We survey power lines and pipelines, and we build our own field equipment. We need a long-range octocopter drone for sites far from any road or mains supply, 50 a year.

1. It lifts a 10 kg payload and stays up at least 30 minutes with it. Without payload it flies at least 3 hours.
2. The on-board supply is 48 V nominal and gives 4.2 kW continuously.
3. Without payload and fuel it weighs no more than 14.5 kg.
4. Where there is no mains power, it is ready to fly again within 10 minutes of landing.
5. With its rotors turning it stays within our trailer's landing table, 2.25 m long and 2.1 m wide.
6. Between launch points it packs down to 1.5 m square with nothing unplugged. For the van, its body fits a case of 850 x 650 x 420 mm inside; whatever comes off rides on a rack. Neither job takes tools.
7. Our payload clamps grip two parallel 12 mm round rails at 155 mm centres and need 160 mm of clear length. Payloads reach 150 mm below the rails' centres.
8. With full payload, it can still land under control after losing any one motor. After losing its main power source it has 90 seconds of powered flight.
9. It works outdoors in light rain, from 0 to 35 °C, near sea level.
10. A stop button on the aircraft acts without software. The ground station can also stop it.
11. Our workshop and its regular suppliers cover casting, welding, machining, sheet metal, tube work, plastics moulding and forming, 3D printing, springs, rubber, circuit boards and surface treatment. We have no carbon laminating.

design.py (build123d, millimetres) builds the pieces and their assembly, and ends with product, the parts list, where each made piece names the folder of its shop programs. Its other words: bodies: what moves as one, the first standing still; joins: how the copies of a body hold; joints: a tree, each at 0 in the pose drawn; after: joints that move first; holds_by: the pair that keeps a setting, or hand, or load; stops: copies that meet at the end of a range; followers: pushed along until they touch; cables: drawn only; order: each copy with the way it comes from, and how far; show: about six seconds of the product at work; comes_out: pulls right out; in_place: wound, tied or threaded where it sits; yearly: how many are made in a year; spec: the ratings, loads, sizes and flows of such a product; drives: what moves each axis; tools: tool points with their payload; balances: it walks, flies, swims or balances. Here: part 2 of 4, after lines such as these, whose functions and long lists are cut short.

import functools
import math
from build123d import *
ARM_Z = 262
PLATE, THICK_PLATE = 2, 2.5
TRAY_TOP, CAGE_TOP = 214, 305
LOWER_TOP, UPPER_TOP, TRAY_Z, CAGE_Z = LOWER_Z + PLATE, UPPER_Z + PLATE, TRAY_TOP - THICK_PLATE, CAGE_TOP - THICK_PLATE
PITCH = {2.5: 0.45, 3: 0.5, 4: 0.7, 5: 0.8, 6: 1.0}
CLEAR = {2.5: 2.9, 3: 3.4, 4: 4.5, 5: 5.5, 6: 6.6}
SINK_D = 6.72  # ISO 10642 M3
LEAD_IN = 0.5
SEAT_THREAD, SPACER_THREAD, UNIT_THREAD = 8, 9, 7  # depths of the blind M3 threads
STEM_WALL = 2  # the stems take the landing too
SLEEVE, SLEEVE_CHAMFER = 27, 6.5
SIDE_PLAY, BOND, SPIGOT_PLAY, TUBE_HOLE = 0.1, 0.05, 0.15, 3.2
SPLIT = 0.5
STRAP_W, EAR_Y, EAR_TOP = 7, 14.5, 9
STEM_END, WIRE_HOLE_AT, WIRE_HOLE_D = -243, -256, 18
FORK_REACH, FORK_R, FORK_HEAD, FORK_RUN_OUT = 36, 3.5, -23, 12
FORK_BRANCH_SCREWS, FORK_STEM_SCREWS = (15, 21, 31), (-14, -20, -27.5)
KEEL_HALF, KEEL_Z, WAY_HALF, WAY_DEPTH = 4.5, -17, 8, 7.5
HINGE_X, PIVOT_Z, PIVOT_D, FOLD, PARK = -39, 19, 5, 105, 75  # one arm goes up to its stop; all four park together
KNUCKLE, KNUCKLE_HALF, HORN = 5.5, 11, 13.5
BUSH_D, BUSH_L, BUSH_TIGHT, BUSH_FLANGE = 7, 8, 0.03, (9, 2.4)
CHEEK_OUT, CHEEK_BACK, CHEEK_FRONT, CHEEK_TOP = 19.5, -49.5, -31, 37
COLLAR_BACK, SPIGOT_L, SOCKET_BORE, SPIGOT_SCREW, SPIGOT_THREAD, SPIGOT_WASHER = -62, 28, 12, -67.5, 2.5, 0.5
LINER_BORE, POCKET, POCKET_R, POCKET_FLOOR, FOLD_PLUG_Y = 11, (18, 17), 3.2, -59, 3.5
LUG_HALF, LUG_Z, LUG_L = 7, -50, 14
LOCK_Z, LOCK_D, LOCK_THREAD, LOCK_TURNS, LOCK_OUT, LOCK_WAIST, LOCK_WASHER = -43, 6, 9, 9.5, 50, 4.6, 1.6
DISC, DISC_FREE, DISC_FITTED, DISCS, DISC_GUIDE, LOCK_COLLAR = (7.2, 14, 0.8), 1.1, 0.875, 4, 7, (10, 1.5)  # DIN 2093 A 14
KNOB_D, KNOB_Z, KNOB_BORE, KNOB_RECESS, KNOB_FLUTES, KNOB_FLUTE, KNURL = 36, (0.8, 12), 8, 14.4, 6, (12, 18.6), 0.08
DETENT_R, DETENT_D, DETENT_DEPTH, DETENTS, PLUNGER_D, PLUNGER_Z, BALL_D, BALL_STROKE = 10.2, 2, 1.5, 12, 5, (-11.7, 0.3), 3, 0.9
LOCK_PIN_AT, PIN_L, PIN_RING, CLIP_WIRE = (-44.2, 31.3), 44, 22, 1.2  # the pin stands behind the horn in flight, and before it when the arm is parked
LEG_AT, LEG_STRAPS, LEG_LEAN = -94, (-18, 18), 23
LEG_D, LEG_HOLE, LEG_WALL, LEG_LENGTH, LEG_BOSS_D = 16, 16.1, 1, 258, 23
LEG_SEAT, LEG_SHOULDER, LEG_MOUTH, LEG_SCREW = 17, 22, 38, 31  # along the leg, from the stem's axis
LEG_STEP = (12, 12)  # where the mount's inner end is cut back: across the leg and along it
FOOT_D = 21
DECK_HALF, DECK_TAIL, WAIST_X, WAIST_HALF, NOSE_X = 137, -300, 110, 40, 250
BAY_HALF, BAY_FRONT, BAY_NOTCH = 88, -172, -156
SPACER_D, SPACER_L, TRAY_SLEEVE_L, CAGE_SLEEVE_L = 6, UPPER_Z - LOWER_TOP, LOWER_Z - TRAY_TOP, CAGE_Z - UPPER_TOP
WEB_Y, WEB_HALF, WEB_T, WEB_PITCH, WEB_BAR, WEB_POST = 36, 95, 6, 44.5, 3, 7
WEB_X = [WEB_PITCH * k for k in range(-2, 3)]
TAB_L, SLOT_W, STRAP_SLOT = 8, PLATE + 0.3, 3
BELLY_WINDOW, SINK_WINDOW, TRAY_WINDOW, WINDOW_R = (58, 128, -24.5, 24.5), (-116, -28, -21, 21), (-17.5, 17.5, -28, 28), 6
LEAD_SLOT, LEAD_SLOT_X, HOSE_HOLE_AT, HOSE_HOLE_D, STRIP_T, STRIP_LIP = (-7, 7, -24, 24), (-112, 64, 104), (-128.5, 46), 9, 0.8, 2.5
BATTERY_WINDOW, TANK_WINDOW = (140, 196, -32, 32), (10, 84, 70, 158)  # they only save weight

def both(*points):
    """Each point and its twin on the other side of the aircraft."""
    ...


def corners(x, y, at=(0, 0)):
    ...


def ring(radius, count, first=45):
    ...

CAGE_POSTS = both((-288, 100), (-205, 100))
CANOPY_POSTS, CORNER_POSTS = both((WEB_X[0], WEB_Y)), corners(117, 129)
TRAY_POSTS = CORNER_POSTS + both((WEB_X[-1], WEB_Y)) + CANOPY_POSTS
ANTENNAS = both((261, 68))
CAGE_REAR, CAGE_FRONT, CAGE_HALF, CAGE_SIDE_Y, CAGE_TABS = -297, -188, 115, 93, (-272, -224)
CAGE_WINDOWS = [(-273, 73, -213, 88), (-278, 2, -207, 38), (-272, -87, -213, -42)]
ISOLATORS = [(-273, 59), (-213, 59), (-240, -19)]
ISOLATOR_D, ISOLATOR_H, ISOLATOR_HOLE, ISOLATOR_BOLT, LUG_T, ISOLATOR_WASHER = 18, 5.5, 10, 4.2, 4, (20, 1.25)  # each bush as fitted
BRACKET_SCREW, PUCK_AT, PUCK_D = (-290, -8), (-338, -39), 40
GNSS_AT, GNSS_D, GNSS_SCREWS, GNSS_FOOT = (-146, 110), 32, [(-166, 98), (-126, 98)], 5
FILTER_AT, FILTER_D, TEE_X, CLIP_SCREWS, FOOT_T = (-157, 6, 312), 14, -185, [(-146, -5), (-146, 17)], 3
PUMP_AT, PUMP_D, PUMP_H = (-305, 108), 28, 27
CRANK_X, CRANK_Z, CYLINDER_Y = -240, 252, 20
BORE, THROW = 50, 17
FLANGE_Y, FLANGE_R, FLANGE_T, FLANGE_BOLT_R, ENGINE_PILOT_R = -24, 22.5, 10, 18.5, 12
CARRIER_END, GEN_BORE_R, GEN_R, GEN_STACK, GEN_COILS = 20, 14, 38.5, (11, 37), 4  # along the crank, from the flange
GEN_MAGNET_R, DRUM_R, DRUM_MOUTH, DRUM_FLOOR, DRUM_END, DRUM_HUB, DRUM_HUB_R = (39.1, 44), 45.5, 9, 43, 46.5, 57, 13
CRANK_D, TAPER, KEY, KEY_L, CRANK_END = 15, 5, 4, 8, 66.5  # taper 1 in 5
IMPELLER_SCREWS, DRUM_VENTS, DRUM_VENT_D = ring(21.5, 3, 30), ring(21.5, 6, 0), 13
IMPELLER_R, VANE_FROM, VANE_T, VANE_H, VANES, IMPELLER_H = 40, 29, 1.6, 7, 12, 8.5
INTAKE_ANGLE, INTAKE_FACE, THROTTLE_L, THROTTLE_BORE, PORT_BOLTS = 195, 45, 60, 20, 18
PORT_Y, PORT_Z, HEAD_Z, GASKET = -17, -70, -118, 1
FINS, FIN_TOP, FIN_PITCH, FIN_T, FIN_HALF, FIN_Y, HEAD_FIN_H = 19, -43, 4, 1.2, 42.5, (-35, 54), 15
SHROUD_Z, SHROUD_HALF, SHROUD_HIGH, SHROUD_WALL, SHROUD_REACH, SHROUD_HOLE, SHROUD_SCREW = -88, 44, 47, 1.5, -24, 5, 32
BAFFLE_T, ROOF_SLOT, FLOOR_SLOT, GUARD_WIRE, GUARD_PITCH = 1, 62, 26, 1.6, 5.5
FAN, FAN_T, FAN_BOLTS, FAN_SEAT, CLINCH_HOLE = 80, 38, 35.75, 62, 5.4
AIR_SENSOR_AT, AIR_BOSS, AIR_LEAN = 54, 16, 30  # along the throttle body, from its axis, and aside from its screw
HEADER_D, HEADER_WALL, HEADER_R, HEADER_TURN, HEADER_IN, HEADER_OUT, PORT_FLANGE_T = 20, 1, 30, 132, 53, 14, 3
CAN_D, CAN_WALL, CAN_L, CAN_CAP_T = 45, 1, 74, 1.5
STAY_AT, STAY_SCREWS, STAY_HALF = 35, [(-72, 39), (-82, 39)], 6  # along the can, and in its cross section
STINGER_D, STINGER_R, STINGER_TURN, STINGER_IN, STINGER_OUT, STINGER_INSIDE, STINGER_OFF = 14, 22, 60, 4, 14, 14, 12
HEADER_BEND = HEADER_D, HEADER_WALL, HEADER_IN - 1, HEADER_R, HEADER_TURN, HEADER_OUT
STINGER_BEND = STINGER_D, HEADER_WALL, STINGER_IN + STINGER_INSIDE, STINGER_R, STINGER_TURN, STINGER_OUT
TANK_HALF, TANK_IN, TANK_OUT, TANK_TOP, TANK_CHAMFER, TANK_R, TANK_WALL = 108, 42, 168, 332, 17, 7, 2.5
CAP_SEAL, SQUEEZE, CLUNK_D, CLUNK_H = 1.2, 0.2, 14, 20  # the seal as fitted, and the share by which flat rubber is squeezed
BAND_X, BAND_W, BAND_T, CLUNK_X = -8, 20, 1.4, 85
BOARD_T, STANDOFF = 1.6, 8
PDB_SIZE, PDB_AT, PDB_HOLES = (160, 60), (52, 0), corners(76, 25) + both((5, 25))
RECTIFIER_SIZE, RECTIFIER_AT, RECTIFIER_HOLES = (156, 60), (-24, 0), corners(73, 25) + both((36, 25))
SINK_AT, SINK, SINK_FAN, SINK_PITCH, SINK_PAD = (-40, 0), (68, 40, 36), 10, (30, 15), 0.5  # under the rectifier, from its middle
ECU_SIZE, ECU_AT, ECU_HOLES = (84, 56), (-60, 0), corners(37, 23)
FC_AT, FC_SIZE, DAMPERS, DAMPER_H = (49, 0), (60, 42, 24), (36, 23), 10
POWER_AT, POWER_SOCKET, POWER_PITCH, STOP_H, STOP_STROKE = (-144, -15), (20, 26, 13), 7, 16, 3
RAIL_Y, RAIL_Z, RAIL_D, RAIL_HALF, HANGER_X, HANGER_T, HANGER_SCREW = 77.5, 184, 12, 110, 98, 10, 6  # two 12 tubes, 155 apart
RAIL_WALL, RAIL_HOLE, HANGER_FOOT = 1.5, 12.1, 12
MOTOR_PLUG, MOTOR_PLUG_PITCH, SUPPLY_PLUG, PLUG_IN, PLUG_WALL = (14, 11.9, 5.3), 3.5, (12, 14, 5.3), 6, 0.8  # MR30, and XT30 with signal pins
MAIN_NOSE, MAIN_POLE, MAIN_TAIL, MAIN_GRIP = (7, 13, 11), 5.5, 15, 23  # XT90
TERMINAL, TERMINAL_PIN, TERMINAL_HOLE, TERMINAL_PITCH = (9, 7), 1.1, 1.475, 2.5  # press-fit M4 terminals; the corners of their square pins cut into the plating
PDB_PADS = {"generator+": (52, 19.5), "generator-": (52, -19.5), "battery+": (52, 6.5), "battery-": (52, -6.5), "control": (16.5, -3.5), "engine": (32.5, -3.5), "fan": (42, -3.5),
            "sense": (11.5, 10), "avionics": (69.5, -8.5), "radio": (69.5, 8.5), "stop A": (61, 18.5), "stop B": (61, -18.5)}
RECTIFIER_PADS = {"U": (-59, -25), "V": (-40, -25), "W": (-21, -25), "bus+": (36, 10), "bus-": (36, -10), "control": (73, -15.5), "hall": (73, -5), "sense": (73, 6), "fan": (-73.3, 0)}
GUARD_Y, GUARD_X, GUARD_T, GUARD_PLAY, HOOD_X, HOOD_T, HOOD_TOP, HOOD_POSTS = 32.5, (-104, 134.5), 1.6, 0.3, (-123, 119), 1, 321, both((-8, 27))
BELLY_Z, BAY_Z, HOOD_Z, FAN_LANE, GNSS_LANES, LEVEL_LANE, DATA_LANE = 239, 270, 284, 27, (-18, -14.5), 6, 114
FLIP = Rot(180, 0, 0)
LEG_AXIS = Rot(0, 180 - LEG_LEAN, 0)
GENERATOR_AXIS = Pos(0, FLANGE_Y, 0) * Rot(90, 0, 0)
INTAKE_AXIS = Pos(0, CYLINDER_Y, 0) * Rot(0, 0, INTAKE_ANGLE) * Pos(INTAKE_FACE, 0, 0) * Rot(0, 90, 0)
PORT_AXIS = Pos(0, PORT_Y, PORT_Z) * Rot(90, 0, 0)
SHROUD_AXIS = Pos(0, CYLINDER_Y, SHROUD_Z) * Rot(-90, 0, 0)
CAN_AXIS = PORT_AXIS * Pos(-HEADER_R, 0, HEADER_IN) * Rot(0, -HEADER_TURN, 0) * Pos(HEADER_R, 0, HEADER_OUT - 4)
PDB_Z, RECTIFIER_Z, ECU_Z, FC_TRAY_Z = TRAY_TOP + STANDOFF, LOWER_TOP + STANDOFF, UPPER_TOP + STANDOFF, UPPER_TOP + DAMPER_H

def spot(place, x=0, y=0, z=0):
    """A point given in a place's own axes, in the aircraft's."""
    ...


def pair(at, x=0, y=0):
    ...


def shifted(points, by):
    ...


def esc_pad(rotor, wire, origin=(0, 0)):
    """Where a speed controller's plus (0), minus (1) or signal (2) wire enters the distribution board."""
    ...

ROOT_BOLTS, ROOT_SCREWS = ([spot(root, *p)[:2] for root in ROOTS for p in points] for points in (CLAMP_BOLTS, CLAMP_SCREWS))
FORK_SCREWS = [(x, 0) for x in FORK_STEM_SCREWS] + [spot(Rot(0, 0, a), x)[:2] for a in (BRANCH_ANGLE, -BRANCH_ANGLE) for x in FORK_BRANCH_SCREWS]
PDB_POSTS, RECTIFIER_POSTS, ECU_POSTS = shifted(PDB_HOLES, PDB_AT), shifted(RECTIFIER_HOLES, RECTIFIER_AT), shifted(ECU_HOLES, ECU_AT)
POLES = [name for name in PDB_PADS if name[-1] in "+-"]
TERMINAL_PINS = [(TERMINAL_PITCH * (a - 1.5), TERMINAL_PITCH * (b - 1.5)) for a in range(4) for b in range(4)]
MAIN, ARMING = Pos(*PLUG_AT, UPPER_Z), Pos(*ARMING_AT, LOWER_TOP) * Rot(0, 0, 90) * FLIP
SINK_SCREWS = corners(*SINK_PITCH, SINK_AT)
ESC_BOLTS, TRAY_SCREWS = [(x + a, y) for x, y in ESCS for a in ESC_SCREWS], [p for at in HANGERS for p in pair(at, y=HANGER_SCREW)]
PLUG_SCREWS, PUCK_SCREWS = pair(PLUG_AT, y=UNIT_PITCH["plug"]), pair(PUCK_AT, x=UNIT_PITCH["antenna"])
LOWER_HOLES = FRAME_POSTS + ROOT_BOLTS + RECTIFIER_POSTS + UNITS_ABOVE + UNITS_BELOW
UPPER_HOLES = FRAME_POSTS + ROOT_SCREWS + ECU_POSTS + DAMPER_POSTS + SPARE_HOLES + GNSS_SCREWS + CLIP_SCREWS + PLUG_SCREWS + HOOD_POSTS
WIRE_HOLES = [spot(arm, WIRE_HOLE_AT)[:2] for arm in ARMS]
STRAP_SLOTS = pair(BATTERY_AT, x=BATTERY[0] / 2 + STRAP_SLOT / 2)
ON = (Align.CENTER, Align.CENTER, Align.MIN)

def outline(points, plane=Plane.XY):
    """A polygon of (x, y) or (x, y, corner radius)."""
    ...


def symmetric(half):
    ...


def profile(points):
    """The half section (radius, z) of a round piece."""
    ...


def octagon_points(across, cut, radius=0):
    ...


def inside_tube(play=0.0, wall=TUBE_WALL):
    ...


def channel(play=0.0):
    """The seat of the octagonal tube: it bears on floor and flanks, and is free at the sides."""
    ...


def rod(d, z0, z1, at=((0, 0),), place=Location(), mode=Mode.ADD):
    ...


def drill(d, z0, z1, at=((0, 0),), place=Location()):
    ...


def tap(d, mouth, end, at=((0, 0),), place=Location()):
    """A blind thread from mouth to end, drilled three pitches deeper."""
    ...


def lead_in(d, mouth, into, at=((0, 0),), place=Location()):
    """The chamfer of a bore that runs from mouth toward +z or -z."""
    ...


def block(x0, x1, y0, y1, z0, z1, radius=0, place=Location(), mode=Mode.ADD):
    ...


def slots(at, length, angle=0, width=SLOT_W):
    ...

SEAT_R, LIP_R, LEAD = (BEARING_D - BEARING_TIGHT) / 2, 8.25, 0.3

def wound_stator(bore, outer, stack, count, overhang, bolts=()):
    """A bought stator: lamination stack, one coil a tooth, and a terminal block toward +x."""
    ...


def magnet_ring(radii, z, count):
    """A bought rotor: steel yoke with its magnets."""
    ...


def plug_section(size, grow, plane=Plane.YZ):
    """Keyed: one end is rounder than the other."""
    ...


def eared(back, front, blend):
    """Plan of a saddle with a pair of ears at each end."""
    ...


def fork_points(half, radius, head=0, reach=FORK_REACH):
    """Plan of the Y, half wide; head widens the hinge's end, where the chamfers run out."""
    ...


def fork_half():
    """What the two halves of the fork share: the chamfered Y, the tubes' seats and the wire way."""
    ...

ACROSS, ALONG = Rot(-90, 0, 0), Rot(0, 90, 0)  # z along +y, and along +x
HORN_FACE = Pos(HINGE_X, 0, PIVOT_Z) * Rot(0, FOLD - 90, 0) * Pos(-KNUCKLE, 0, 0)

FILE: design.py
def make_fork_top():
    """Its knuckle carries the pivot's bushes. The horn's sloping back stands at the lock pin in flight and lands on the socket at the stop; its front lies under that pin when the arm is parked."""
    half = fork_half()
    with BuildPart() as fork:
        add(half)
        block(HINGE_X - KNUCKLE, CHEEK_FRONT, -KNUCKLE_HALF, KNUCKLE_HALF, SLEEVE / 2, PIVOT_Z + HORN, 1.5)
        block(-KNUCKLE, 0, -SLEEVE, SLEEVE, -2, 2 * HORN, place=HORN_FACE, mode=Mode.SUBTRACT)
        drill(BUSH_D, -SLEEVE, SLEEVE, place=Pos(HINGE_X, 0, PIVOT_Z) * ACROSS)
        drill(TUBE_HOLE, 0, SLEEVE / 2, FORK_SCREWS)
    return fork.part


LOCK_ROOM = LOCK_TURNS * PITCH[LOCK_D]


def make_fork_bottom():
    """Its keel takes the screws' threads. The lug keeps the lock screw: a short thread, and behind it room for the screw's end. The knob's detent stands beside it. It is drawn keel up."""
    half, front, lock = fork_half(), HINGE_X + LUG_L, Pos(HINGE_X, 0, -LOCK_Z) * ALONG
    with BuildPart() as fork:
        add(half)
        extrude(outline(fork_points(KEEL_HALF, FORK_R + SLEEVE / 2 - KEEL_HALF), Plane.XY.offset(SLEEVE / 2)), -KEEL_Z - SLEEVE / 2, dir=(0, 0, 1))
        block(HINGE_X, front, -LUG_HALF, LUG_HALF, SLEEVE / 2, -LUG_Z, 1.5)
        foot = [(front + 2 * (LUG_HALF - KEEL_HALF) + 4, KEEL_HALF), (front + 2 * (LUG_HALF - KEEL_HALF), KEEL_HALF, 6), (front, LUG_HALF), (front - 2, LUG_HALF)]
        extrude(outline(symmetric(foot), Plane.XY.offset(SLEEVE / 2)), -KEEL_Z - SLEEVE / 2, dir=(0, 0, 1))
        drill(3, 0, -KEEL_Z, [p for p in FORK_SCREWS if p[0] != FORK_STEM_SCREWS[-1]])
        tap(3, WAY_DEPTH, 1 - KEEL_Z, [(FORK_STEM_SCREWS[-1], 0)])
        drill(LOCK_D, 0, LUG_L, place=lock)
        drill(CLEAR[LOCK_D], 0, LOCK_ROOM, place=lock)
        lead_in(LOCK_D, LUG_L, -1, place=lock)
        drill(PLUNGER_D, 0, LUG_L, place=Pos(0, 0, -DETENT_R) * lock)
    return fork.part


def pocket_section(size, radius, x):
    y, z = size[0] / 2, size[1] / 2
    return outline([(y, -z, radius), (y, z, radius), (-y, z, radius), (-y, -z, radius)], Plane.YZ.offset(x))


FOLD_SEAT = HINGE_X - PLUG_IN
FOLD_BACK = HINGE_X - MOTOR_PLUG[0]


def make_hinge_socket():
    """Bonded into the stem. Its cheeks carry pivot and lock pin and key the fork. The lock screw's springs draw the fork onto its face with 0.8 kN; hover pulls there with 0.3 kN, full thrust with 0.54."""
    half, inner, along = SLEEVE / 2, SLEEVE / 2 + SIDE_PLAY, lambda x: Plane.YZ.offset(x)
    face = [(LUG_HALF, LUG_Z, 5), (LUG_HALF, -half, 3.2), (CHEEK_OUT, -half, 2), (CHEEK_OUT, CHEEK_TOP, 2), (inner, CHEEK_TOP), (inner, half, 2.6)]
    with BuildPart() as socket:
        extrude(outline(face + [(-p[0], *p[1:]) for p in reversed(face)], along(CHEEK_BACK)), CHEEK_FRONT - CHEEK_BACK, dir=(1, 0, 0))
        block(HINGE_X, CHEEK_FRONT, -inner, inner, LUG_Z, CHEEK_TOP, mode=Mode.SUBTRACT)
        relief = [(-inner, half - 2.6, 2.6), (inner, half - 2.6, 2.6), (inner, CHEEK_TOP), (-inner, CHEEK_TOP)]
        extrude(outline(relief, along(HINGE_X)), KNUCKLE + 0.5, dir=(-1, 0, 0), mode=Mode.SUBTRACT)
        extrude(outline(octagon_points(SLEEVE - 1, SLEEVE_CHAMFER, 3), along(COLLAR_BACK)), CHEEK_BACK - COLLAR_BACK, dir=(1, 0, 0))
        extrude(pocket_section(POCKET, POCKET_R, POCKET_FLOOR), HINGE_X - POCKET_FLOOR, dir=(1, 0, 0), mode=Mode.SUBTRACT)
        extrude(outline([(*p[:2], 1) for p in inside_tube(SPIGOT_PLAY, STEM_WALL)], along(COLLAR_BACK)), SPIGOT_L, dir=(-1, 0, 0))
        chamfer(socket.faces().sort_by(Axis.X)[0].edges(), LEAD_IN)
        drill(SOCKET_BORE, COLLAR_BACK - SPIGOT_L, HINGE_X, place=ALONG)
        lead_in(SOCKET_BORE, COLLAR_BACK - SPIGOT_L, 1, place=ALONG)
        for x, z in ((HINGE_X, PIVOT_Z), LOCK_PIN_AT):
            drill(PIVOT_D, -SLEEVE, SLEEVE, place=Pos(x, 0, z) * ACROSS)
            for side in (1, -1):
                lead_in(PIVOT_D, side * CHEEK_OUT, -side, place=Pos(x, 0, z) * ACROSS)
        drill(LOCK_D, CHEEK_BACK, HINGE_X, place=Pos(0, 0, LOCK_Z) * ALONG)
        lead_in(LOCK_D, HINGE_X, -1, place=Pos(0, 0, LOCK_Z) * ALONG)
        drill(SPIGOT_THREAD, -half, 0, [(SPIGOT_SCREW, 0)])
    return socket.part


BUSH_R = (BUSH_D + BUSH_TIGHT) / 2
BUSH_OUTSIDE = [(BUSH_FLANGE[0] / 2, -BUSH_FLANGE[1]), (BUSH_FLANGE[0] / 2, 0), (BUSH_R, 0), (BUSH_R, BUSH_L - 0.6), (BUSH_R - 0.2, BUSH_L)]


def make_pivot_bush():
    """Its flange carries the pin up to the cheek."""
    with BuildPart() as bush:
        revolve(profile([(PIVOT_D / 2, -BUSH_FLANGE[1]), *BUSH_OUTSIDE, (PIVOT_D / 2, BUSH_L)]), Axis.Z)
    return bush.part


def make_cable_liner():
    """Keeps the motors' leads off the hinge socket's bore."""
    length = POCKET_FLOOR - COLLAR_BACK + SPIGOT_L
    with BuildPart() as liner:
        rod(SOCKET_BORE - 2 * BOND, 0, length)
        drill(LINER_BORE, 0, length)
    return liner.part


FOLD_SOCKETS = [Pos(FOLD_SEAT, side * FOLD_PLUG_Y, 0) * Rot(90 * side, 0, 0) for side in (1, -1)]


def make_socket_holder():
    """Lines the hinge socket's pocket and seats an arm's two motor sockets."""
    size, floor = [side - 2 * SPIGOT_PLAY for side in POCKET], POCKET_FLOOR + PLUG_WALL
    room = 2 * FOLD_PLUG_Y + MOTOR_PLUG[2] - 0.5, MOTOR_PLUG[1]
    with BuildPart() as holder:
        extrude(pocket_section(size, POCKET_R - SPIGOT_PLAY, POCKET_FLOOR), HINGE_X - GUARD_PLAY - POCKET_FLOOR, dir=(1, 0, 0))
        chamfer(holder.faces().sort_by(Axis.X)[0].edges(), LEAD)
        for seat in FOLD_SOCKETS:
            extrude(plug_section(MOTOR_PLUG, PLUG_WALL + 0.1, Plane(seat * Plane.YZ.location).offset(FOLD_BACK - FOLD_SEAT)), MOTOR_PLUG[0], dir=(1, 0, 0), mode=Mode.SUBTRACT)
        extrude(pocket_section(room, 1.5, floor), HINGE_X - floor, dir=(1, 0, 0), mode=Mode.SUBTRACT)
        drill(LINER_BORE + 0.6, POCKET_FLOOR, floor, place=ALONG)
    return holder.part


DISC_TOP = LOCK_WASHER + DISCS * DISC_FITTED
KNOB_SEAT, LOCK_TIP, LOCK_CONE = DISC_TOP + LOCK_COLLAR[1], -LUG_L - LOCK_THREAD, LOCK_WASHER - 0.4
LOCK_END = [(LOCK_D / 2 - 0.7, LOCK_TIP), (LOCK_D / 2, LOCK_TIP + 0.7)]
LOCK_NECK = [(LOCK_WAIST / 2, LOCK_CONE), (DISC_GUIDE / 2, LOCK_CONE + (DISC_GUIDE - LOCK_WAIST) / 2)]
LOCK_HEAD = [(DISC_GUIDE / 2, DISC_TOP), (LOCK_COLLAR[0] / 2, DISC_TOP), (LOCK_COLLAR[0] / 2, KNOB_SEAT)]


def make_lock_screw():
    """Captive: its waist turns freely in the lug's thread. A cone gathers the disc springs onto their guide, and the knob is pressed onto its knurl. z = 0 is the lug's face."""
    knurl = (KNOB_BORE + KNURL) / 2
    with BuildPart() as screw:
        revolve(profile([(0, LOCK_TIP), *LOCK_END, (LOCK_D / 2, -LUG_L), (LOCK_WAIST / 2, -LUG_L), *LOCK_NECK, *LOCK_HEAD, (knurl, KNOB_SEAT), (knurl, KNOB_Z[1]), (0, KNOB_Z[1])]), Axis.Z)
    return screw.part


KNOB_OUTSIDE = [(KNOB_D / 2 - LEAD_IN, KNOB_Z[0]), (KNOB_D / 2, KNOB_Z[0] + LEAD_IN), (KNOB_D / 2, KNOB_Z[1] - 1), (KNOB_D / 2 - 1, KNOB_Z[1])]
KNOB_INSIDE = [(KNOB_BORE / 2, KNOB_Z[1]), (KNOB_BORE / 2, KNOB_SEAT + LEAD), (KNOB_BORE / 2 + LEAD, KNOB_SEAT), (KNOB_RECESS / 2, KNOB_SEAT), (KNOB_RECESS / 2, KNOB_Z[0] + LEAD_IN), (KNOB_RECESS / 2 + LEAD_IN, KNOB_Z[0])]
DETENT_HOLES = ring(DETENT_R, DETENTS, 0)


def make_lock_knob():
    """The whole hand closes round it, 8 under the keel."""
    with BuildPart() as knob:
        revolve(profile(KNOB_OUTSIDE + KNOB_INSIDE), Axis.Z)
        drill(KNOB_FLUTE[0], *KNOB_Z, ring(KNOB_FLUTE[1], KNOB_FLUTES, 180 / DETENTS))
        drill(DETENT_D, KNOB_Z[0], KNOB_Z[0] + DETENT_DEPTH, DETENT_HOLES)
    return knob.part


def make_leg_mount():
    """Hangs under the stem on two straps; its socket leans outward."""
    end = LEG_STRAPS[1] + STRAP_W / 2
    plan = eared(-end, end, 5.5)
    with BuildPart() as mount:
        extrude(Pos(0, 0, -SPLIT) * plan, LEG_MOUTH, dir=(0, 0, -1))
        block(-50, 50, -50, 50, LEG_SHOULDER, 80, place=LEG_AXIS, mode=Mode.SUBTRACT)
        block(LEG_STEP[0], 50, -50, 50, LEG_STEP[1], 80, place=LEG_AXIS, mode=Mode.SUBTRACT)
        rod(LEG_BOSS_D, LEG_SHOULDER - 3, LEG_MOUTH, place=LEG_AXIS)
        extrude(outline(channel(), Plane.YZ), end, both=True, mode=Mode.SUBTRACT)
        drill(LEG_HOLE, LEG_SEAT, LEG_MOUTH, place=LEG_AXIS)
        lead_in(LEG_HOLE, LEG_MOUTH, -1, place=LEG_AXIS)
        tap(3, -SPLIT, -SPLIT - SEAT_THREAD, both(*((x, EAR_Y) for x in LEG_STRAPS)))
        drill(CLEAR[3], -SLEEVE, SLEEVE, place=LEG_AXIS * Pos(0, 0, LEG_SCREW) * ACROSS)
    return mount.part


def make_leg():
    with BuildPart() as leg:
        rod(LEG_D, 0, LEG_LENGTH)
        drill(LEG_D - 2 * LEG_WALL, 0, LEG_LENGTH)
        drill(TUBE_HOLE, -LEG_D, LEG_D, place=Pos(0, 0, LEG_SCREW - LEG_SEAT) * ACROSS)
    return leg.part


def make_foot():
    """Rubber ferrule; z = 0 is the leg's end."""
    lean, corner = math.radians(LEG_LEAN), 4
    sole = (ARM_Z - corner - (FOOT_D / 2 - corner) * math.sin(lean)) / math.cos(lean) + corner - LEG_SEAT - LEG_LENGTH
    with BuildPart() as foot:
        revolve(profile([(0, 0), (0.97 * LEG_D / 2, 0), (0.97 * LEG_D / 2, -14), (FOOT_D / 2 - 1, -14), (FOOT_D / 2, -6), (FOOT_D / 2, sole, corner), (0, sole)]), Axis.Z)
    return foot.part


# ---------------------------------------------------------------- centre frame
def deck_points(nose, left_tail=None, right_notch=()):
    """Outline of a main plate: engine bay, rear deck, waist between the tanks, front deck."""
    tail = [(DECK_TAIL, BAY_HALF, 4), (DECK_TAIL, 108, 6)]
    half = lambda corner, end: [(BAY_NOTCH, 38, 8), (BAY_FRONT, corner, 6), (BAY_FRONT, BAY_HALF, 8), *end, (-277, DECK_HALF, 6), (-WAIST_X, DECK_HALF, 2),
                                (-WAIST_X, WAIST_HALF, 6), (WAIST_X, WAIST_HALF, 6), (WAIST_X, DECK_HALF, 2), (148, DECK_HALF, 12), (200, 94, 20), *nose]
    return half(56, left_tail or tail) + [(x, -y, radius) for x, y, radius in reversed(half(48, [*right_notch, *tail]))]


def socket_hole(place):
    x, y = (half + 0.2 for half in MAIN_NOSE[:2])
    block(-x, x, -y, y, -PLATE, PLATE, 3.2, Pos(0, 0, -place.position.Z) * place, Mode.SUBTRACT)


def make_lower_plate():
    """With a lobe for the fuel pump, two ears for the radio's antennas, and a notch in which the crank's nut can shake."""
    (x, y), (ax, ay) = PUMP_AT, ANTENNAS[0]
    lobe = [(x - 22, BAY_HALF, 19), (x - 22, y + 21, 19), (-288, y + 21, 6)]
    nose = [(236, 58, 4), (ax + 8, ay + 11, 7), (ax + 8, ay - 5, 5), (NOSE_X - 6, 44, 4)]
    notch = [(CRANK_X + dx, BAY_HALF + dy, 4) for dx, dy in ((24, 0), (16, 10), (-16, 10), (-24, 0))]
    with BuildPart() as plate:
        extrude(outline(deck_points(nose, lobe, notch)), PLATE, dir=(0, 0, 1))
        drill(CLEAR[3], 0, PLATE, LOWER_HOLES)
        drill(CLEAR[6], 0, PLATE, ANTENNAS)
        drill(WIRE_HOLE_D, 0, PLATE, WIRE_HOLES)
        block(*BELLY_WINDOW, 0, PLATE, WINDOW_R, mode=Mode.SUBTRACT)
        block(*SINK_WINDOW, 0, PLATE, 2, mode=Mode.SUBTRACT)
        socket_hole(ARMING)
    return plate.part


def make_upper_plate():
    with BuildPart() as plate:
        extrude(outline(deck_points([(NOSE_X, 44, 6)])), PLATE, dir=(0, 0, 1))
        drill(CLEAR[3], 0, PLATE, UPPER_HOLES)
        for x in LEAD_SLOT_X:
            block(*LEAD_SLOT, 0, PLATE, WINDOW_R, Pos(x, 0, 0), Mode.SUBTRACT)
        socket_hole(MAIN)
        drill(HOSE_HOLE_D, 0, PLATE, [HOSE_HOLE_AT])
        block(*BATTERY_WINDOW, 0, PLATE, 12, mode=Mode.SUBTRACT)
        slots(both(*((x, CAGE_SIDE_Y) for x in CAGE_TABS)), TAB_L)
        slots(STRAP_SLOTS, BAND_W, 90, STRAP_SLOT)
    return plate.part


def make_tank_tray():
    """Carries the tanks and the distribution board above, and the speed controllers and payload rails below."""
    (x, y), (x0, x1, y0, y1) = CORNER_POSTS[0], TANK_WINDOW
    tongue = [(GUARD_X[1] + 1.5, GUARD_Y + 1.5, 4), (TANK_HALF - 2, GUARD_Y + 4, 6)]
    quarter = [(TANK_HALF - 2, y - 22, 8), (x + 6, y - 6, 5), (x + 6, y + 6, 5), (TANK_HALF - 6, y + 6, 8), (TANK_HALF - 28, TANK_OUT, 10)]
    with BuildPart() as tray:
        extrude(outline(symmetric(tongue + quarter + [(-p[0], *p[1:]) for p in reversed(quarter)])), THICK_PLATE, dir=(0, 0, 1))
        block(*TRAY_WINDOW, 0, THICK_PLATE, WINDOW_R, mode=Mode.SUBTRACT)
        for a, b in corners(1, 1):
            plan = [(x0, y0, 12), (x1, y0, 12), (x1, y1 - 28, 20), (x1 - 16, y1, 12), (x0, y1, 12)]
            extrude(outline([(a * u, b * v, radius) for u, v, radius in plan]), THICK_PLATE, dir=(0, 0, 1), mode=Mode.SUBTRACT)
        slots(both((BAND_X, TANK_IN - STRAP_SLOT / 2)), BAND_W, width=STRAP_SLOT)
        drill(CLEAR[3], 0, THICK_PLATE, TRAY_POSTS)
        drill(3, 0, THICK_PLATE, ESC_BOLTS)
        with Locations([Pos(*p, THICK_PLATE) for p in TRAY_SCREWS] + [Pos(*p, 0) * FLIP for p in PDB_POSTS]):
            CounterSinkHole(CLEAR[3] / 2, SINK_D / 2, THICK_PLATE, 90)
    return tray.part


def make_spine_web():
    """A truss on each side of the waist. Both decks are screwed to it at every post, and it carries the shear between them."""
    half, high = (WEB_PITCH - WEB_POST) / 2, SPACER_L / 2 - WEB_BAR
    across, up = WEB_BAR / 2 * math.hypot(half, high) / high, WEB_BAR / 2 * math.hypot(half, high) / half
    with BuildPart() as web:
        block(-WEB_HALF, WEB_HALF, -WEB_T / 2, WEB_T / 2, 0, SPACER_L)
        for bay, x in enumerate(WEB_X[:-1]):
            for side in (1, -1):
                triangle = [(half, high), (across - half, high), (half, up - high)]
                window = [(x + WEB_PITCH / 2 + (-1) ** bay * side * u, SPACER_L / 2 + side * v, 2.3) for u, v in triangle]
                extrude(outline(window, Plane.XZ), WEB_T, both=True, mode=Mode.SUBTRACT)
        for mouth, end in ((0, SPACER_THREAD), (SPACER_L, SPACER_L - SPACER_THREAD)):
            tap(3, mouth, end, [(x, 0) for x in WEB_X])
    return web.part


def make_cage_side():
    """An upright plate whose tabs stand in the plates above and below; a relief clears each tab's root."""
    (rear, front), high = CAGE_TABS, CAGE_SLEEVE_L
    with BuildPart() as side:
        block(rear - 10, front + 12, 0, high, 0, PLATE, 1)
        for x in CAGE_TABS:
            block(x - TAB_L / 2, x + TAB_L / 2, 0.3 - PLATE, high + PLATE - 0.3, 0, PLATE)
            drill(2, 0, PLATE, corners(TAB_L / 2 + 1, high / 2, (x, high / 2)))
        block(rear + 10, front - 10, 6, high - 6, 0, PLATE, 4, mode=Mode.SUBTRACT)
    return side.part


def make_cage_plate():
    """The engine hangs from it; three windows show crankcase and generator."""
    plan = [(CAGE_FRONT, CAGE_HALF - 6, 4), (CAGE_FRONT - 6, CAGE_HALF, 4), (CAGE_REAR + 6, CAGE_HALF, 4), (CAGE_REAR, CAGE_HALF - 6, 4)]
    with BuildPart() as plate:
        extrude(outline(symmetric(plan)), THICK_PLATE, dir=(0, 0, 1))
        for x0, y0, x1, y1 in CAGE_WINDOWS:
            block(x0, x1, y0, y1, 0, THICK_PLATE, 4, mode=Mode.SUBTRACT)
        drill(CLEAR[3], 0, THICK_PLATE, CAGE_POSTS)
        drill(CLEAR[4], 0, THICK_PLATE, ISOLATORS + [BRACKET_SCREW])
        slots(both(*((x, CAGE_SIDE_Y) for x in CAGE_TABS)), TAB_L)
        slots(both((CAGE_POSTS[2][0] - 1, CAGE_HALF - 5)), 7)
    return plate.part

def make_tail_bracket():
    """Holds the second satellite antenna out behind the cage."""
    (x, y), (px, py) = BRACKET_SCREW, PUCK_AT
    with BuildPart() as bracket:
        extrude(outline([(x + 9, y + 11, 5), (x - 14, y + 11, 10), (px - 15, py + 9, 12), (px - 9, py - 18, 12), (px + 18, py - 12, 10), (x + 9, y - 13, 5)]), PLATE, dir=(0, 0, 1))
        drill(CLEAR[4], 0, PLATE, [BRACKET_SCREW])
        drill(CLEAR[3], 0, PLATE, PUCK_SCREWS)
    return bracket.part


def make_avionics_tray():
    x, y = DAMPERS[0] + 5, DAMPERS[1] + 5
    with BuildPart() as tray:
        block(-x, x, -y, y, 0, PLATE, 5)
        block(-18, 18, -10, 10, 0, PLATE, 5, mode=Mode.SUBTRACT)
        drill(CLEAR[3], 0, PLATE, corners(*DAMPERS))
    return tray.part


def make_spacer():
    with BuildPart() as spacer:
        rod(SPACER_D, 0, SPACER_L)
        tap(3, 0, SPACER_THREAD)
        tap(3, SPACER_L, SPACER_L - SPACER_THREAD)
    return spacer.part


def sleeve(height, bore):
    with BuildPart() as post:
        rod(SPACER_D, 0, height)
        drill(bore, 0, height)
    return post.part


def make_tray_sleeve():
    return sleeve(TRAY_SLEEVE_L, CLEAR[3])


def make_cage_sleeve():
    return sleeve(CAGE_SLEEVE_L, CLEAR[3])


ISOLATOR_STACK = 2 * ISOLATOR_H + LUG_T


def make_isolator_sleeve():
    """The engine's bolt is tightened on it, which sets the squeeze of the two rubber bushes."""
    return sleeve(ISOLATOR_STACK, ISOLATOR_BOLT)


def make_standoff():
    return sleeve(STANDOFF, 3)


def make_rail_hanger():
    """Its origin is on the rail's axis."""
    top, half = TRAY_Z - RAIL_Z, HANGER_SCREW + 4
    with BuildPart() as hanger:
        extrude(outline([(-half, top), (-half, -HANGER_FOOT, 6), (half, -HANGER_FOOT, 6), (half, top)], Plane.YZ), HANGER_T / 2, both=True)
        drill(RAIL_HOLE, -HANGER_T, HANGER_T, place=Rot(0, 90, 0))
        for side in (1, -1):
            lead_in(RAIL_HOLE, side * HANGER_T / 2, -side, place=Rot(0, 90, 0))
        tap(3, top, top - SEAT_THREAD, both((0, HANGER_SCREW)))
        drill(4, -HANGER_FOOT, 0)
    return hanger.part


def make_rail():
    with BuildPart() as rail:
        rod(RAIL_D, -RAIL_HALF, RAIL_HALF)
        drill(RAIL_D - 2 * RAIL_WALL, -RAIL_HALF, RAIL_HALF)
    return rail.part


def make_antenna_foot():
    """Stands on the rear deck, with a way through to one of the root clamp's screws."""
    (x, y), (left, right) = GNSS_AT, GNSS_SCREWS
    with BuildPart() as foot:
        rod(GNSS_D + 3, 0, GNSS_FOOT + 3, [GNSS_AT])
        block(left[0] - 4.5, right[0] + 4.5, left[1] - 4.5, left[1] + 8, 0, FOOT_T, 4)
        drill(GNSS_D + 0.3, GNSS_FOOT, GNSS_FOOT + 3, [GNSS_AT])
        drill(GNSS_D - 8, 0, GNSS_FOOT, [GNSS_AT])
        drill(8, 0, GNSS_FOOT + 3, [min(ROOT_SCREWS, key=lambda p: math.dist(p, GNSS_AT))])
        drill(CLEAR[3], 0, FOOT_T, GNSS_SCREWS)
    return foot.part


def make_filter_clip():
    """Stands on the upper plate."""
    (x, y, z), high, r = FILTER_AT, FILTER_AT[2] - UPPER_TOP, FILTER_D / 2
    across = Pos(x, y, high) * Rot(0, 90, 0)
    with BuildPart() as clip:
        block(x - 3, CLIP_SCREWS[0][0] + 5, CLIP_SCREWS[0][1] - 5, CLIP_SCREWS[1][1] + 5, 0, FOOT_T, 3)
        block(x - 3, x + 3, y - 3, y + 3, 0, high)
        block(x - 3, x + 4, y - r, y + r, 0, high - 12)
        rod(FILTER_D + 3, -3, 3, place=across)
        drill(FILTER_D, -3, 3, place=across)
        mouth = [(y + side * half, high + up) for side, half, up in ((1, r - 0.6, 0), (1, r - 0.6, 3.6), (1, r + 2, 7), (1, r + 2, 10), (-1, r + 2, 10), (-1, r + 2, 7), (-1, r - 0.6, 3.6), (-1, r - 0.6, 0))]
        extrude(outline(mouth, Plane.YZ.offset(x)), 3, both=True, mode=Mode.SUBTRACT)
        drill(CLEAR[3], 0, FOOT_T, CLIP_SCREWS)
    return clip.part


def make_thermal_pad():
    """Filled silicone, 3 W/m K."""
    with BuildPart() as pad:
        block(-SINK[0] / 2, SINK[0] / 2, -SINK[1] / 2, SINK[1] / 2, 0, SINK_PAD, 1)
        drill(CLEAR[3], 0, SINK_PAD, corners(*SINK_PITCH))
    return pad.part


def guard(ends, height, thick=GUARD_T, roof=0):
    with BuildPart() as wall:
        block(*ends, -GUARD_Y, GUARD_Y, 0, height, 3)
        block(ends[0] + thick, ends[1] - thick, thick - GUARD_Y, GUARD_Y - thick, 0, height - roof, 3 - thick, mode=Mode.SUBTRACT)
    return wall.part


def notch(x, y0, y1, z0, z1):
    """A gap in an end wall. Those for leads are shut round them with sealant."""
    block(x - 2 * GUARD_T, x + 2 * GUARD_T, y0, y1, z0, z1, mode=Mode.SUBTRACT)


SINK_GAP = SINK[1] / 2 + GUARD_PLAY


def make_lower_wall():
    """Bonded and sealed to the tray."""
    high, lane, wall = TRAY_SLEEVE_L - GUARD_PLAY, BELLY_Z - 1.5 - TRAY_TOP, guard(GUARD_X, TRAY_SLEEVE_L - GUARD_PLAY)
    with BuildPart() as lower:
        add(wall)
        notch(GUARD_X[0], -SINK_GAP, SINK_GAP, RECTIFIER_Z - SINK_PAD - SINK[2] - GUARD_PLAY - TRAY_TOP, high)
        for x, y in [(GUARD_X[0], FAN_LANE), *both((GUARD_X[1], PDB_PADS["stop A"][1]))]:
            notch(x, y - 1.5, y + 1.5, lane, high)
    return lower.part


def make_upper_wall():
    """Bonded and sealed to the lower plate, round the rectifier and the window over the distribution board."""
    high, lane, wall = SPACER_L - GUARD_PLAY, BAY_Z - 2.6 - LOWER_TOP, guard(GUARD_X, SPACER_L - GUARD_PLAY)
    with BuildPart() as upper:
        add(wall)
        notch(GUARD_X[0], -SINK_GAP, SINK_GAP, 0, STANDOFF)
        notch(GUARD_X[0], POWER_AT[1] - POWER_PITCH - 3, 1.5, lane, high)
        notch(GUARD_X[1], -15, 15, lane, high)
    return upper.part


HOOD_FLOOR = 2


def make_hood():
    """Covers engine board, flight controller and the upper plate's slots."""
    high, lane, shell = HOOD_TOP - UPPER_TOP, HOOD_Z + 2 - UPPER_TOP, guard(HOOD_X, HOOD_TOP - UPPER_TOP, HOOD_T, HOOD_T)
    with BuildPart() as hood:
        add(shell)
        rod(9.6, SPACER_L, high, HOOD_POSTS)
        drill(7, SPACER_L + HOOD_FLOOR, high, HOOD_POSTS)
        drill(CLEAR[3], SPACER_L, high, HOOD_POSTS)
        notch(HOOD_X[0], GNSS_LANES[0] - 2, GNSS_LANES[1] + 1.5, 0, lane)
        for x, y in [*both((LEVEL_LANE, GUARD_Y)), (DATA_LANE, -GUARD_Y)]:
            block(x - 1.8, x + 1.8, y - 2 * HOOD_T, y + 2 * HOOD_T, 0, lane, mode=Mode.SUBTRACT)
    return hood.part


def bare_board(size, holes, wires=()):
    """wires: the size and places of further holes, for heavy leads and screws."""
    with BuildPart() as board:
        block(-size[0] / 2, size[0] / 2, -size[1] / 2, size[1] / 2, 0, BOARD_T, 3)
        for d, points in [(3.2, holes), *wires]:
            drill(d, 0, BOARD_T, points)
    return board.part


def make_distribution_board():
    return bare_board(PDB_SIZE, PDB_HOLES, [(TERMINAL_HOLE, [p for name in POLES for p in shifted(TERMINAL_PINS, PDB_PADS[name])]),
                                            (2.5, [esc_pad(n, wire, PDB_AT) for n in range(8) for wire in (0, 1)])])


def make_rectifier_board():
    return bare_board(RECTIFIER_SIZE, RECTIFIER_HOLES, [(4.4, [RECTIFIER_PADS[name] for name in (*"UVW", "bus+", "bus-")]), (3.2, SINK_SCREWS)])


def make_engine_board():
    return bare_board(ECU_SIZE, ECU_HOLES)


# ---------------------------------------------------------------- generator, cooling and exhaust
CARRIER_OUTSIDE = [(FLANGE_R, 0), (FLANGE_R, GEN_STACK[0]), (GEN_BORE_R - BOND, GEN_STACK[0]), (GEN_BORE_R - BOND, CARRIER_END - LEAD_IN), (GEN_BORE_R - BOND - LEAD_IN, CARRIER_END)]
CARRIER_INSIDE = [(ENGINE_PILOT_R + BOND, CARRIER_END), (ENGINE_PILOT_R + BOND, 0)]
STATOR_BOLTS = ring(FLANGE_BOLT_R, 4)


def make_stator_carrier():
    """Centres the generator's stator on the engine's pilot."""
    with BuildPart() as carrier:
        revolve(profile(CARRIER_OUTSIDE + CARRIER_INSIDE), Axis.Z)
        drill(CLEAR[4], 0, GEN_STACK[0], STATOR_BOLTS)
    return carrier.part


def taper_r(z):
    return (CRANK_D - (z - DRUM_FLOOR) / TAPER) / 2


DRUM_SEAT_R, DRUM_STEP = GEN_MAGNET_R[1] + BOND, GEN_STACK[1] + 1
DRUM_OUTSIDE = [(DRUM_R, DRUM_MOUTH), (DRUM_R, DRUM_END - 1), (DRUM_R - 1, DRUM_END), (DRUM_HUB_R, DRUM_END), (DRUM_HUB_R, DRUM_HUB)]
DRUM_TAPER = [(taper_r(z), z) for z in (DRUM_HUB, DRUM_FLOOR)]
DRUM_INSIDE = [*DRUM_TAPER, (DRUM_SEAT_R - 1.5, DRUM_FLOOR), (DRUM_SEAT_R - 1.5, DRUM_STEP), (DRUM_SEAT_R, DRUM_STEP), (DRUM_SEAT_R, DRUM_MOUTH + LEAD), (DRUM_SEAT_R + LEAD, DRUM_MOUTH)]
KEY_FLOOR, KEY_Z = 4.5, DRUM_FLOOR + 2
KEYWAY_TO = KEY_FLOOR + KEY + 0.3  # DIN 6885, 4 x 4


def make_generator_drum():
    """The flywheel too. The nut's 12 kN seat it on the crank's taper, which then holds 45 N m against firing peaks of 36; the key only clocks it."""
    with BuildPart() as drum:
        revolve(profile(DRUM_OUTSIDE + DRUM_INSIDE), Axis.Z)
        block(0, KEYWAY_TO, -KEY / 2, KEY / 2, DRUM_FLOOR, DRUM_HUB, mode=Mode.SUBTRACT)
        drill(DRUM_VENT_D, DRUM_FLOOR, DRUM_END, DRUM_VENTS)
        drill(3, DRUM_FLOOR, DRUM_END, IMPELLER_SCREWS)
    return drum.part


IMPELLER_BORE = 2 * DRUM_HUB_R + 0.1


def make_impeller():
    """Its disc shuts the outer side, so its vanes draw all their air through the drum's vents and the windings; z = 0 lies on the drum."""
    with BuildPart() as fan:
        rod(2 * IMPELLER_R, VANE_H, IMPELLER_H)
        with PolarLocations((VANE_FROM + IMPELLER_R - 0.1) / 2, VANES, 180 / VANES):
            Box(IMPELLER_R - 0.1 - VANE_FROM, VANE_T, VANE_H, align=ON)
        rod(6.5, 0, VANE_H, IMPELLER_SCREWS)
        drill(IMPELLER_BORE, 0, IMPELLER_H)
        drill(CLEAR[3], 0, IMPELLER_H, IMPELLER_SCREWS)
    return fan.part


def make_shroud():
    """Folded sheet that leads the fan's air across the cylinder's fins."""
    t, half = SHROUD_WALL, SHROUD_HALF
    fold = symmetric([(SHROUD_REACH, half + t), (FAN_SEAT, half + t, 2 * t)]) + symmetric([(SHROUD_REACH, half), (FAN_SEAT - t, half, t)])[::-1]
    with BuildPart() as shroud:
        extrude(outline(fold, Plane.ZX), SHROUD_HIGH + BAFFLE_T, both=True)
        drill(FAN - 3, FAN_SEAT - t, FAN_SEAT)
        drill(CLINCH_HOLE, FAN_SEAT - t, FAN_SEAT, corners(FAN_BOLTS, FAN_BOLTS))
        drill(SHROUD_HOLE, -half - t, half + t, both((0, SHROUD_SCREW)), ALONG)
    return shroud.part


def baffle(slot):
    """Welded into the shroud along three edges, which makes a box of it; x points to the fan."""
    with BuildPart() as plate:
        extrude(outline(symmetric([(FAN_SEAT - SHROUD_WALL, SHROUD_HALF, SHROUD_WALL), (SHROUD_REACH, SHROUD_HALF), (SHROUD_REACH, slot / 2, 4), (0, slot / 2)])), BAFFLE_T, dir=(0, 0, 1))
        drill(slot, 0, BAFFLE_T)
    return plate.part


def make_shroud_roof():
    """Its slot passes the cylinder."""
    return baffle(ROOF_SLOT)


def make_shroud_floor():
    """Its slot passes the spark plug."""
    return baffle(FLOOR_SLOT)


def make_port_flange():
    with BuildPart() as flange:
        extrude(outline([(-14, -PORT_BOLTS - 6, 7), (14, -PORT_BOLTS - 6, 7), (14, PORT_BOLTS + 6, 7), (-14, PORT_BOLTS + 6, 7)]), PORT_FLANGE_T)
        drill(HEADER_D + 0.2, 0, PORT_FLANGE_T)
        drill(CLEAR[4], 0, PORT_FLANGE_T, both((0, PORT_BOLTS)))
    return flange.part


def bent_tube(d, wall, first, radius, angle, last):
    """Starts along +z and bends toward -x."""
    turn = Pos(-radius, 0, first) * Rot(0, -angle, 0) * Pos(radius, 0, 0)
    with BuildPart() as tube:
        with BuildLine() as path:
            Line((0, 0, 0), (0, 0, first))
            TangentArc((0, 0, first), spot(turn), tangent=(0, 0, 1))
            Line(spot(turn), spot(turn, z=last))
        with BuildSketch():
            Circle(d / 2)
            Circle(d / 2 - wall, mode=Mode.SUBTRACT)
        sweep(path=path.line)
    return tube.part


def make_header():
    return bent_tube(*HEADER_BEND)


def make_stinger():
    return bent_tube(*STINGER_BEND)


def make_silencer_can():
    with BuildPart() as can:
        rod(CAN_D, 0, CAN_L)
        drill(CAN_D - 2 * CAN_WALL, 0, CAN_L)
    return can.part


def make_silencer_stay():
    """Welded to the can and screwed to the crankcase, so that the silencer shakes with the engine and not on its header."""
    (near, y), (far, _) = STAY_SCREWS
    top, foot = ring(CAN_D / 2, 4, 100)[:2]
    with BuildPart() as stay:
        extrude(outline([(0, 0), top, (near + 5, y + STAY_HALF, 8), (far - 4.5, y + STAY_HALF, 3), (far - 4.5, y - STAY_HALF, 3), (near + 16, y - STAY_HALF - 1, 8), foot]), CAN_CAP_T, dir=(0, 0, 1))
        drill(CAN_D, 0, CAN_CAP_T)
        drill(CLEAR[4], 0, CAN_CAP_T, STAY_SCREWS)
    return stay.part


def can_end(bore, off=0):
    with BuildPart() as end:
        rod(CAN_D, 0, CAN_CAP_T)
        drill(bore + 0.2, 0, CAN_CAP_T, [(off, 0)])
    return end.part


def make_inlet_cap():
    return can_end(HEADER_D)


def make_outlet_cap():
    return can_end(STINGER_D, STINGER_OFF)


# ---------------------------------------------------------------- bought units
LUG_TOP = CAGE_Z - ISOLATOR_H - CRANK_Z
LUGS = [(x - CRANK_X, y) for x, y in ISOLATORS]
CYLINDER_AXIS = Pos(0, CYLINDER_Y, 0)
BUTTERFLY, AIR_AXIS = Pos(0, 0, 37) * ACROSS, Pos(0, 0, AIR_SENSOR_AT) * Rot(0, 0, AIR_LEAN) * Rot(0, -90, 0)
SHROUD_BOSSES = [SHROUD_AXIS * Pos(0, y, 0) * Rot(0, a, 0) for a in (90, -90) for y in (SHROUD_SCREW, -SHROUD_SCREW)]
STAY_BOSS = CAN_AXIS * Pos(0, 0, STAY_AT)


def make_engine():
    """Cast crankcase, finned cylinder and head of the bought 67 cc two-stroke, with its ports and mounting lugs. Piston, rod and bearings are not drawn"""
    (left, side), (right, _), (_, single) = LUGS
    (near, stay), (far, _) = STAY_SCREWS
    last_fin = FIN_TOP - (FINS - 1) * FIN_PITCH
    with BuildPart() as engine:
        rod(66, CYLINDER_Y - 24, CYLINDER_Y + 24, place=ACROSS)
        rod(42, FLANGE_Y + 6, 66, place=ACROSS)
        rod(2 * FLANGE_R, -FLANGE_T, 0, place=GENERATOR_AXIS)
        rod(2 * ENGINE_PILOT_R, 0, 3, place=GENERATOR_AXIS)
        for angle in (-36, -18, 0, 18, 36):
            block(-1.2, 1.2, 0, 46, 18, 37, place=Rot(0, angle, 0))
        for y in (8, 20):
            rod(72, y - 1.2, y + 1.2, place=ACROSS)
        block(left - 10, right + 10, side - 10, side + 10, LUG_TOP - LUG_T, LUG_TOP, 9.5)
        block(left + 14, right - 14, side - 6, side + 6, 10, LUG_TOP, 3)
        block(-10, 10, single - 10, 2, LUG_TOP - LUG_T, LUG_TOP, 9.5)
        block(-9, 9, -6, 1, 28, LUG_TOP - 1, 2)
        rod(BORE + 8, HEAD_Z, -12, place=CYLINDER_AXIS)
        for z in (FIN_TOP - k * FIN_PITCH for k in range(FINS)):
            block(-FIN_HALF, FIN_HALF, *FIN_Y, z - FIN_T, z, 8, CYLINDER_AXIS)
        with Locations([CYLINDER_AXIS * Pos(a * (14 + k * FIN_PITCH), sum(FIN_Y) / 2, HEAD_Z - HEAD_FIN_H) for a in (1, -1) for k in range(7)]):
            Box(FIN_T, FIN_Y[1] - FIN_Y[0] - 8, last_fin - HEAD_Z + HEAD_FIN_H, align=ON)
        block(-14, 14, -PORT_BOLTS - 6, PORT_BOLTS + 6, -16, -GASKET, 7, place=PORT_AXIS)
        block(-PORT_BOLTS - 6, PORT_BOLTS + 6, -15, 15, -24, -GASKET, 7, place=INTAKE_AXIS)
        block(far - 16, near + 5, stay - STAY_HALF, stay + STAY_HALF, -12, 0, 2, STAY_BOSS)
        for boss in SHROUD_BOSSES:
            rod(9, 20, SHROUD_HALF, place=boss)
            drill(4, SHROUD_HALF - 9, SHROUD_HALF, place=boss)
        drill(58, CYLINDER_Y - 16, CYLINDER_Y + 16, place=ACROSS)
        drill(CRANK_D + 0.1, FLANGE_Y - 3, 60, place=ACROSS)
        drill(BORE, HEAD_Z + 12, -16, place=CYLINDER_AXIS)
        drill(10, HEAD_Z, HEAD_Z + 12, place=CYLINDER_AXIS)
        drill(18, -22, 0, place=PORT_AXIS)
        drill(THROTTLE_BORE, -26, 0, place=INTAKE_AXIS)
        drill(ISOLATOR_HOLE, LUG_TOP - LUG_T, LUG_TOP, LUGS)
        drill(4, 0.5 - FLANGE_T, 0, STATOR_BOLTS, GENERATOR_AXIS)
        drill(4, -9, 0, both((0, PORT_BOLTS)), PORT_AXIS)
        drill(4, -9, 0, pair((0, 0), x=PORT_BOLTS), INTAKE_AXIS)
        drill(4, -10, 0, STAY_SCREWS, STAY_BOSS)
    return engine.part


def make_crankshaft():
    """The engine's moving part, along the generator's axis: webs, pin, keyed taper and M10 x 1 thread."""
    middle, end = FLANGE_Y - CYLINDER_Y, DRUM_HUB - 1
    with BuildPart() as crank:
        rod(CRANK_D, middle - 39, middle - 6)
        rod(55, middle - 15.9, middle - 6)
        rod(55, middle + 6, middle + 15.9)
        rod(12, middle - 6, middle + 6, [(0, THROW)])
        revolve(profile([(0, middle + 6), (CRANK_D / 2, middle + 6), (CRANK_D / 2, DRUM_FLOOR), (taper_r(end), end), (5, end), (5, CRANK_END), (0, CRANK_END)]), Axis.Z)
        block(KEY_FLOOR, CRANK_D, -KEY / 2, KEY / 2, KEY_Z, KEY_Z + KEY_L, mode=Mode.SUBTRACT)
    return crank.part


def make_key():
    with BuildPart() as key:
        block(KEY_FLOOR, KEY_FLOOR + KEY, -KEY / 2, KEY / 2, KEY_Z, KEY_Z + KEY_L)
    return key.part


def make_generator_stator():
    return wound_stator(GEN_BORE_R, GEN_R, GEN_STACK, 18, GEN_COILS, STATOR_BOLTS)


def make_generator_magnets():
    return magnet_ring(GEN_MAGNET_R, (GEN_STACK[0] - 1, DRUM_STEP), 20)


def make_throttle_body():
    """Throttle barrel with its servo, injector and position sensor, and a boss for the air sensor; z points away from the engine, -y to the aircraft's left."""
    with BuildPart() as body:
        block(-PORT_BOLTS - 6, PORT_BOLTS + 6, -15, 15, 0, 4, 7)
        rod(26, 0, THROTTLE_L + 8)
        block(-12, 12, -15, 15, 26, 48, 3)
        block(-10, 10, -36, -15, 28, 52, 2)
        rod(10, 10, 32, place=Pos(0, 0, 16) * Rot(90, 0, 0))
        rod(7, 52, 58, [(0, -29)])
        rod(18, 15, 20, place=BUTTERFLY)
        rod(9, 0, AIR_BOSS, place=AIR_AXIS)
        drill(5, 0, AIR_BOSS, place=AIR_AXIS)
        drill(THROTTLE_BORE, 0, THROTTLE_L + 8)
        drill(4.06, -18, 14, place=BUTTERFLY)
        drill(CLEAR[4], 0, 4, pair((0, 0), x=PORT_BOLTS))
    return body.part


def make_air_sensor():
    """Its thermistor stands in the intake air, between filter and butterfly; z = 0 bears on the boss."""
    with BuildPart() as sensor:
        with BuildSketch():
            RegularPolygon(4, 6, major_radius=False)
        extrude(amount=4)
        revolve(profile([(0, -11), (1.2, -11, 1), (1.2, -5.5), (2.5, -5.5), (2.5, 7), (0, 7)]), Axis.Z)
    return sensor.part


def make_butterfly():
    """The throttle's moving part, at idle."""
    with BuildPart() as valve:
        rod(4, -18, 14, place=BUTTERFLY)
        rod(THROTTLE_BORE - 0.2, -0.5, 0.5, place=BUTTERFLY * ACROSS)
    return valve.part


def make_air_filter():
    """Pleated cone on a rubber neck with its band clamp."""
    pleats = lambda radius: [p for a, b in zip(ring(radius, 24, 0), ring(radius - 3, 24, 7.5)) for p in (a, b)]
    with BuildPart() as element:
        rod(32, 0, 8)
        rod(33.4, 1, 7)
        block(-20, -15, -6, 6, 1, 7, 1)
        rod(5.5, 6, 10, place=Pos(-19, 0, 4) * Rot(90, 0, 0))
        rod(45, 8, 10)
        loft([outline(pleats(22), Plane.XY.offset(10)), outline(pleats(19), Plane.XY.offset(32))], ruled=True)
        revolve(profile([(0, 32), (19.5, 32), (19.5, 35, 2), (0, 37)]), Axis.Z)
        drill(26, 0, 30)
    return element.part


def make_spark_plug():
    """M10 x 1, with its screened cap."""
    with BuildPart() as plug:
        rod(10, -10, 0)
        with BuildSketch():
            RegularPolygon(8, 6, major_radius=False)
        extrude(amount=8)
        rod(14, 8, 36)
        rod(9, 0, 16, place=Pos(0, 0, 30) * Rot(90, 0, 0))
    return plug.part


def make_fan():
    with BuildPart() as fan:
        block(-FAN / 2, FAN / 2, -FAN / 2, FAN / 2, 0, FAN_T, 4)
        drill(FAN - 3, 0, FAN_T)
        rod(42, 0, FAN_T - 2)
        with PolarLocations(29.5, 7):
            with Locations(Pos(0, 0, FAN_T / 2) * Rot(40, 0, 0)):
                Box(20, 1.2, 24)
        drill(CLEAR[4], 0, FAN_T, corners(FAN_BOLTS, FAN_BOLTS))
    return fan.part


def make_fan_guard():
    """Wire rings, 3.9 apart, on a cross with four eyes."""
    r = GUARD_WIRE / 2
    with BuildPart() as grille:
        rod(8, 0, GUARD_WIRE, corners(FAN_BOLTS, FAN_BOLTS))
        for angle in (45, -45):
            block(-FAN_BOLTS * math.sqrt(2), FAN_BOLTS * math.sqrt(2), -r, r, 0, GUARD_WIRE, place=Rot(0, 0, angle))
        with Locations((0, 0, GUARD_WIRE + r / 2)):
            for k in range(1, 8):
                Torus(k * GUARD_PITCH, r)
        drill(CLEAR[4], 0, GUARD_WIRE, corners(FAN_BOLTS, FAN_BOLTS))
    return grille.part


def make_isolator():
    """One of the two flanged bushes that grip each of the engine's lugs. The lower one bears the weight in compression, on a washer wider than the lug's hole. z = 0 lies on the lug."""
    bore, free = SPACER_D / 2, ISOLATOR_H / (1 - SQUEEZE / 2)
    with BuildPart() as bush:
        revolve(profile([(bore, -LUG_T / 2), (ISOLATOR_HOLE / 2, -LUG_T / 2), (ISOLATOR_HOLE / 2, 0), (ISOLATOR_D / 2, 0), (ISOLATOR_D / 2, free, 1), (bore, free)]), Axis.Z)
    return bush.part


def make_damper():
    with BuildPart() as bobbin:
        revolve(profile([(0, 0), (5, 0), (5, 2), (3.5, DAMPER_H / 2), (5, DAMPER_H - 2), (5, DAMPER_H), (0, DAMPER_H)]), Axis.Z)
        drill(3, 0, 4)
        drill(3, DAMPER_H - 4, DAMPER_H)
    return bobbin.part


def make_disc_spring():
    """Drawn free, about the middle of its fitted height; its bore lies low."""
    (bore, rim, thick), half = DISC, DISC_FREE / 2
    with BuildPart() as spring:
        revolve(profile([(bore / 2, -half), (rim / 2, half - thick), (rim / 2, half), (bore / 2, thick - half)]), Axis.Z)
    return spring.part


BALL_Z = KNOB_Z[0] - math.sqrt(BALL_D ** 2 - DETENT_D ** 2) / 2


def make_plunger():
    """Case of the sprung ball, with its lip; z = 0 is the lug's face."""
    (back, nose), r = PLUNGER_Z, BALL_D / 2 + 0.03
    with BuildPart() as case:
        rod(PLUNGER_D, back, nose)
        drill(2 * r, BALL_Z - BALL_STROKE - BALL_D / 2, BALL_Z)
        with Locations((0, 0, BALL_Z)):
            Sphere(r, mode=Mode.SUBTRACT)
        with BuildSketch(Plane.XY.offset(back)):
            RegularPolygon(1.25, 6, major_radius=False)
        extrude(amount=2.5, mode=Mode.SUBTRACT)
    return case.part


def make_plunger_ball():
    with BuildPart() as ball:
        with Locations((0, 0, BALL_Z)):
            Sphere(BALL_D / 2)
    return ball.part


def make_ring_pin(cross_hole=0):
    """Pin with a pull ring, which hangs toward +y; z = 0 bears on the cheek."""
    r = PIVOT_D / 2 - 0.02
    with BuildPart() as pin:
        revolve(profile([(0, -PIN_L), (r - 0.8, -PIN_L), (r, 1.2 - PIN_L), (r, 0), (4, 0), (4, 5.5, 1), (0, 5.5)]), Axis.Z)
        with Locations((0, PIN_RING / 2 - 0.6, 3)):
            Torus(PIN_RING / 2 - 0.6, 0.6)
        if cross_hole:
            drill(cross_hole, -PIVOT_D, PIVOT_D, place=Pos(0, 0, -2 * CHEEK_OUT - CLIP_WIRE) * ACROSS)
    return pin.part
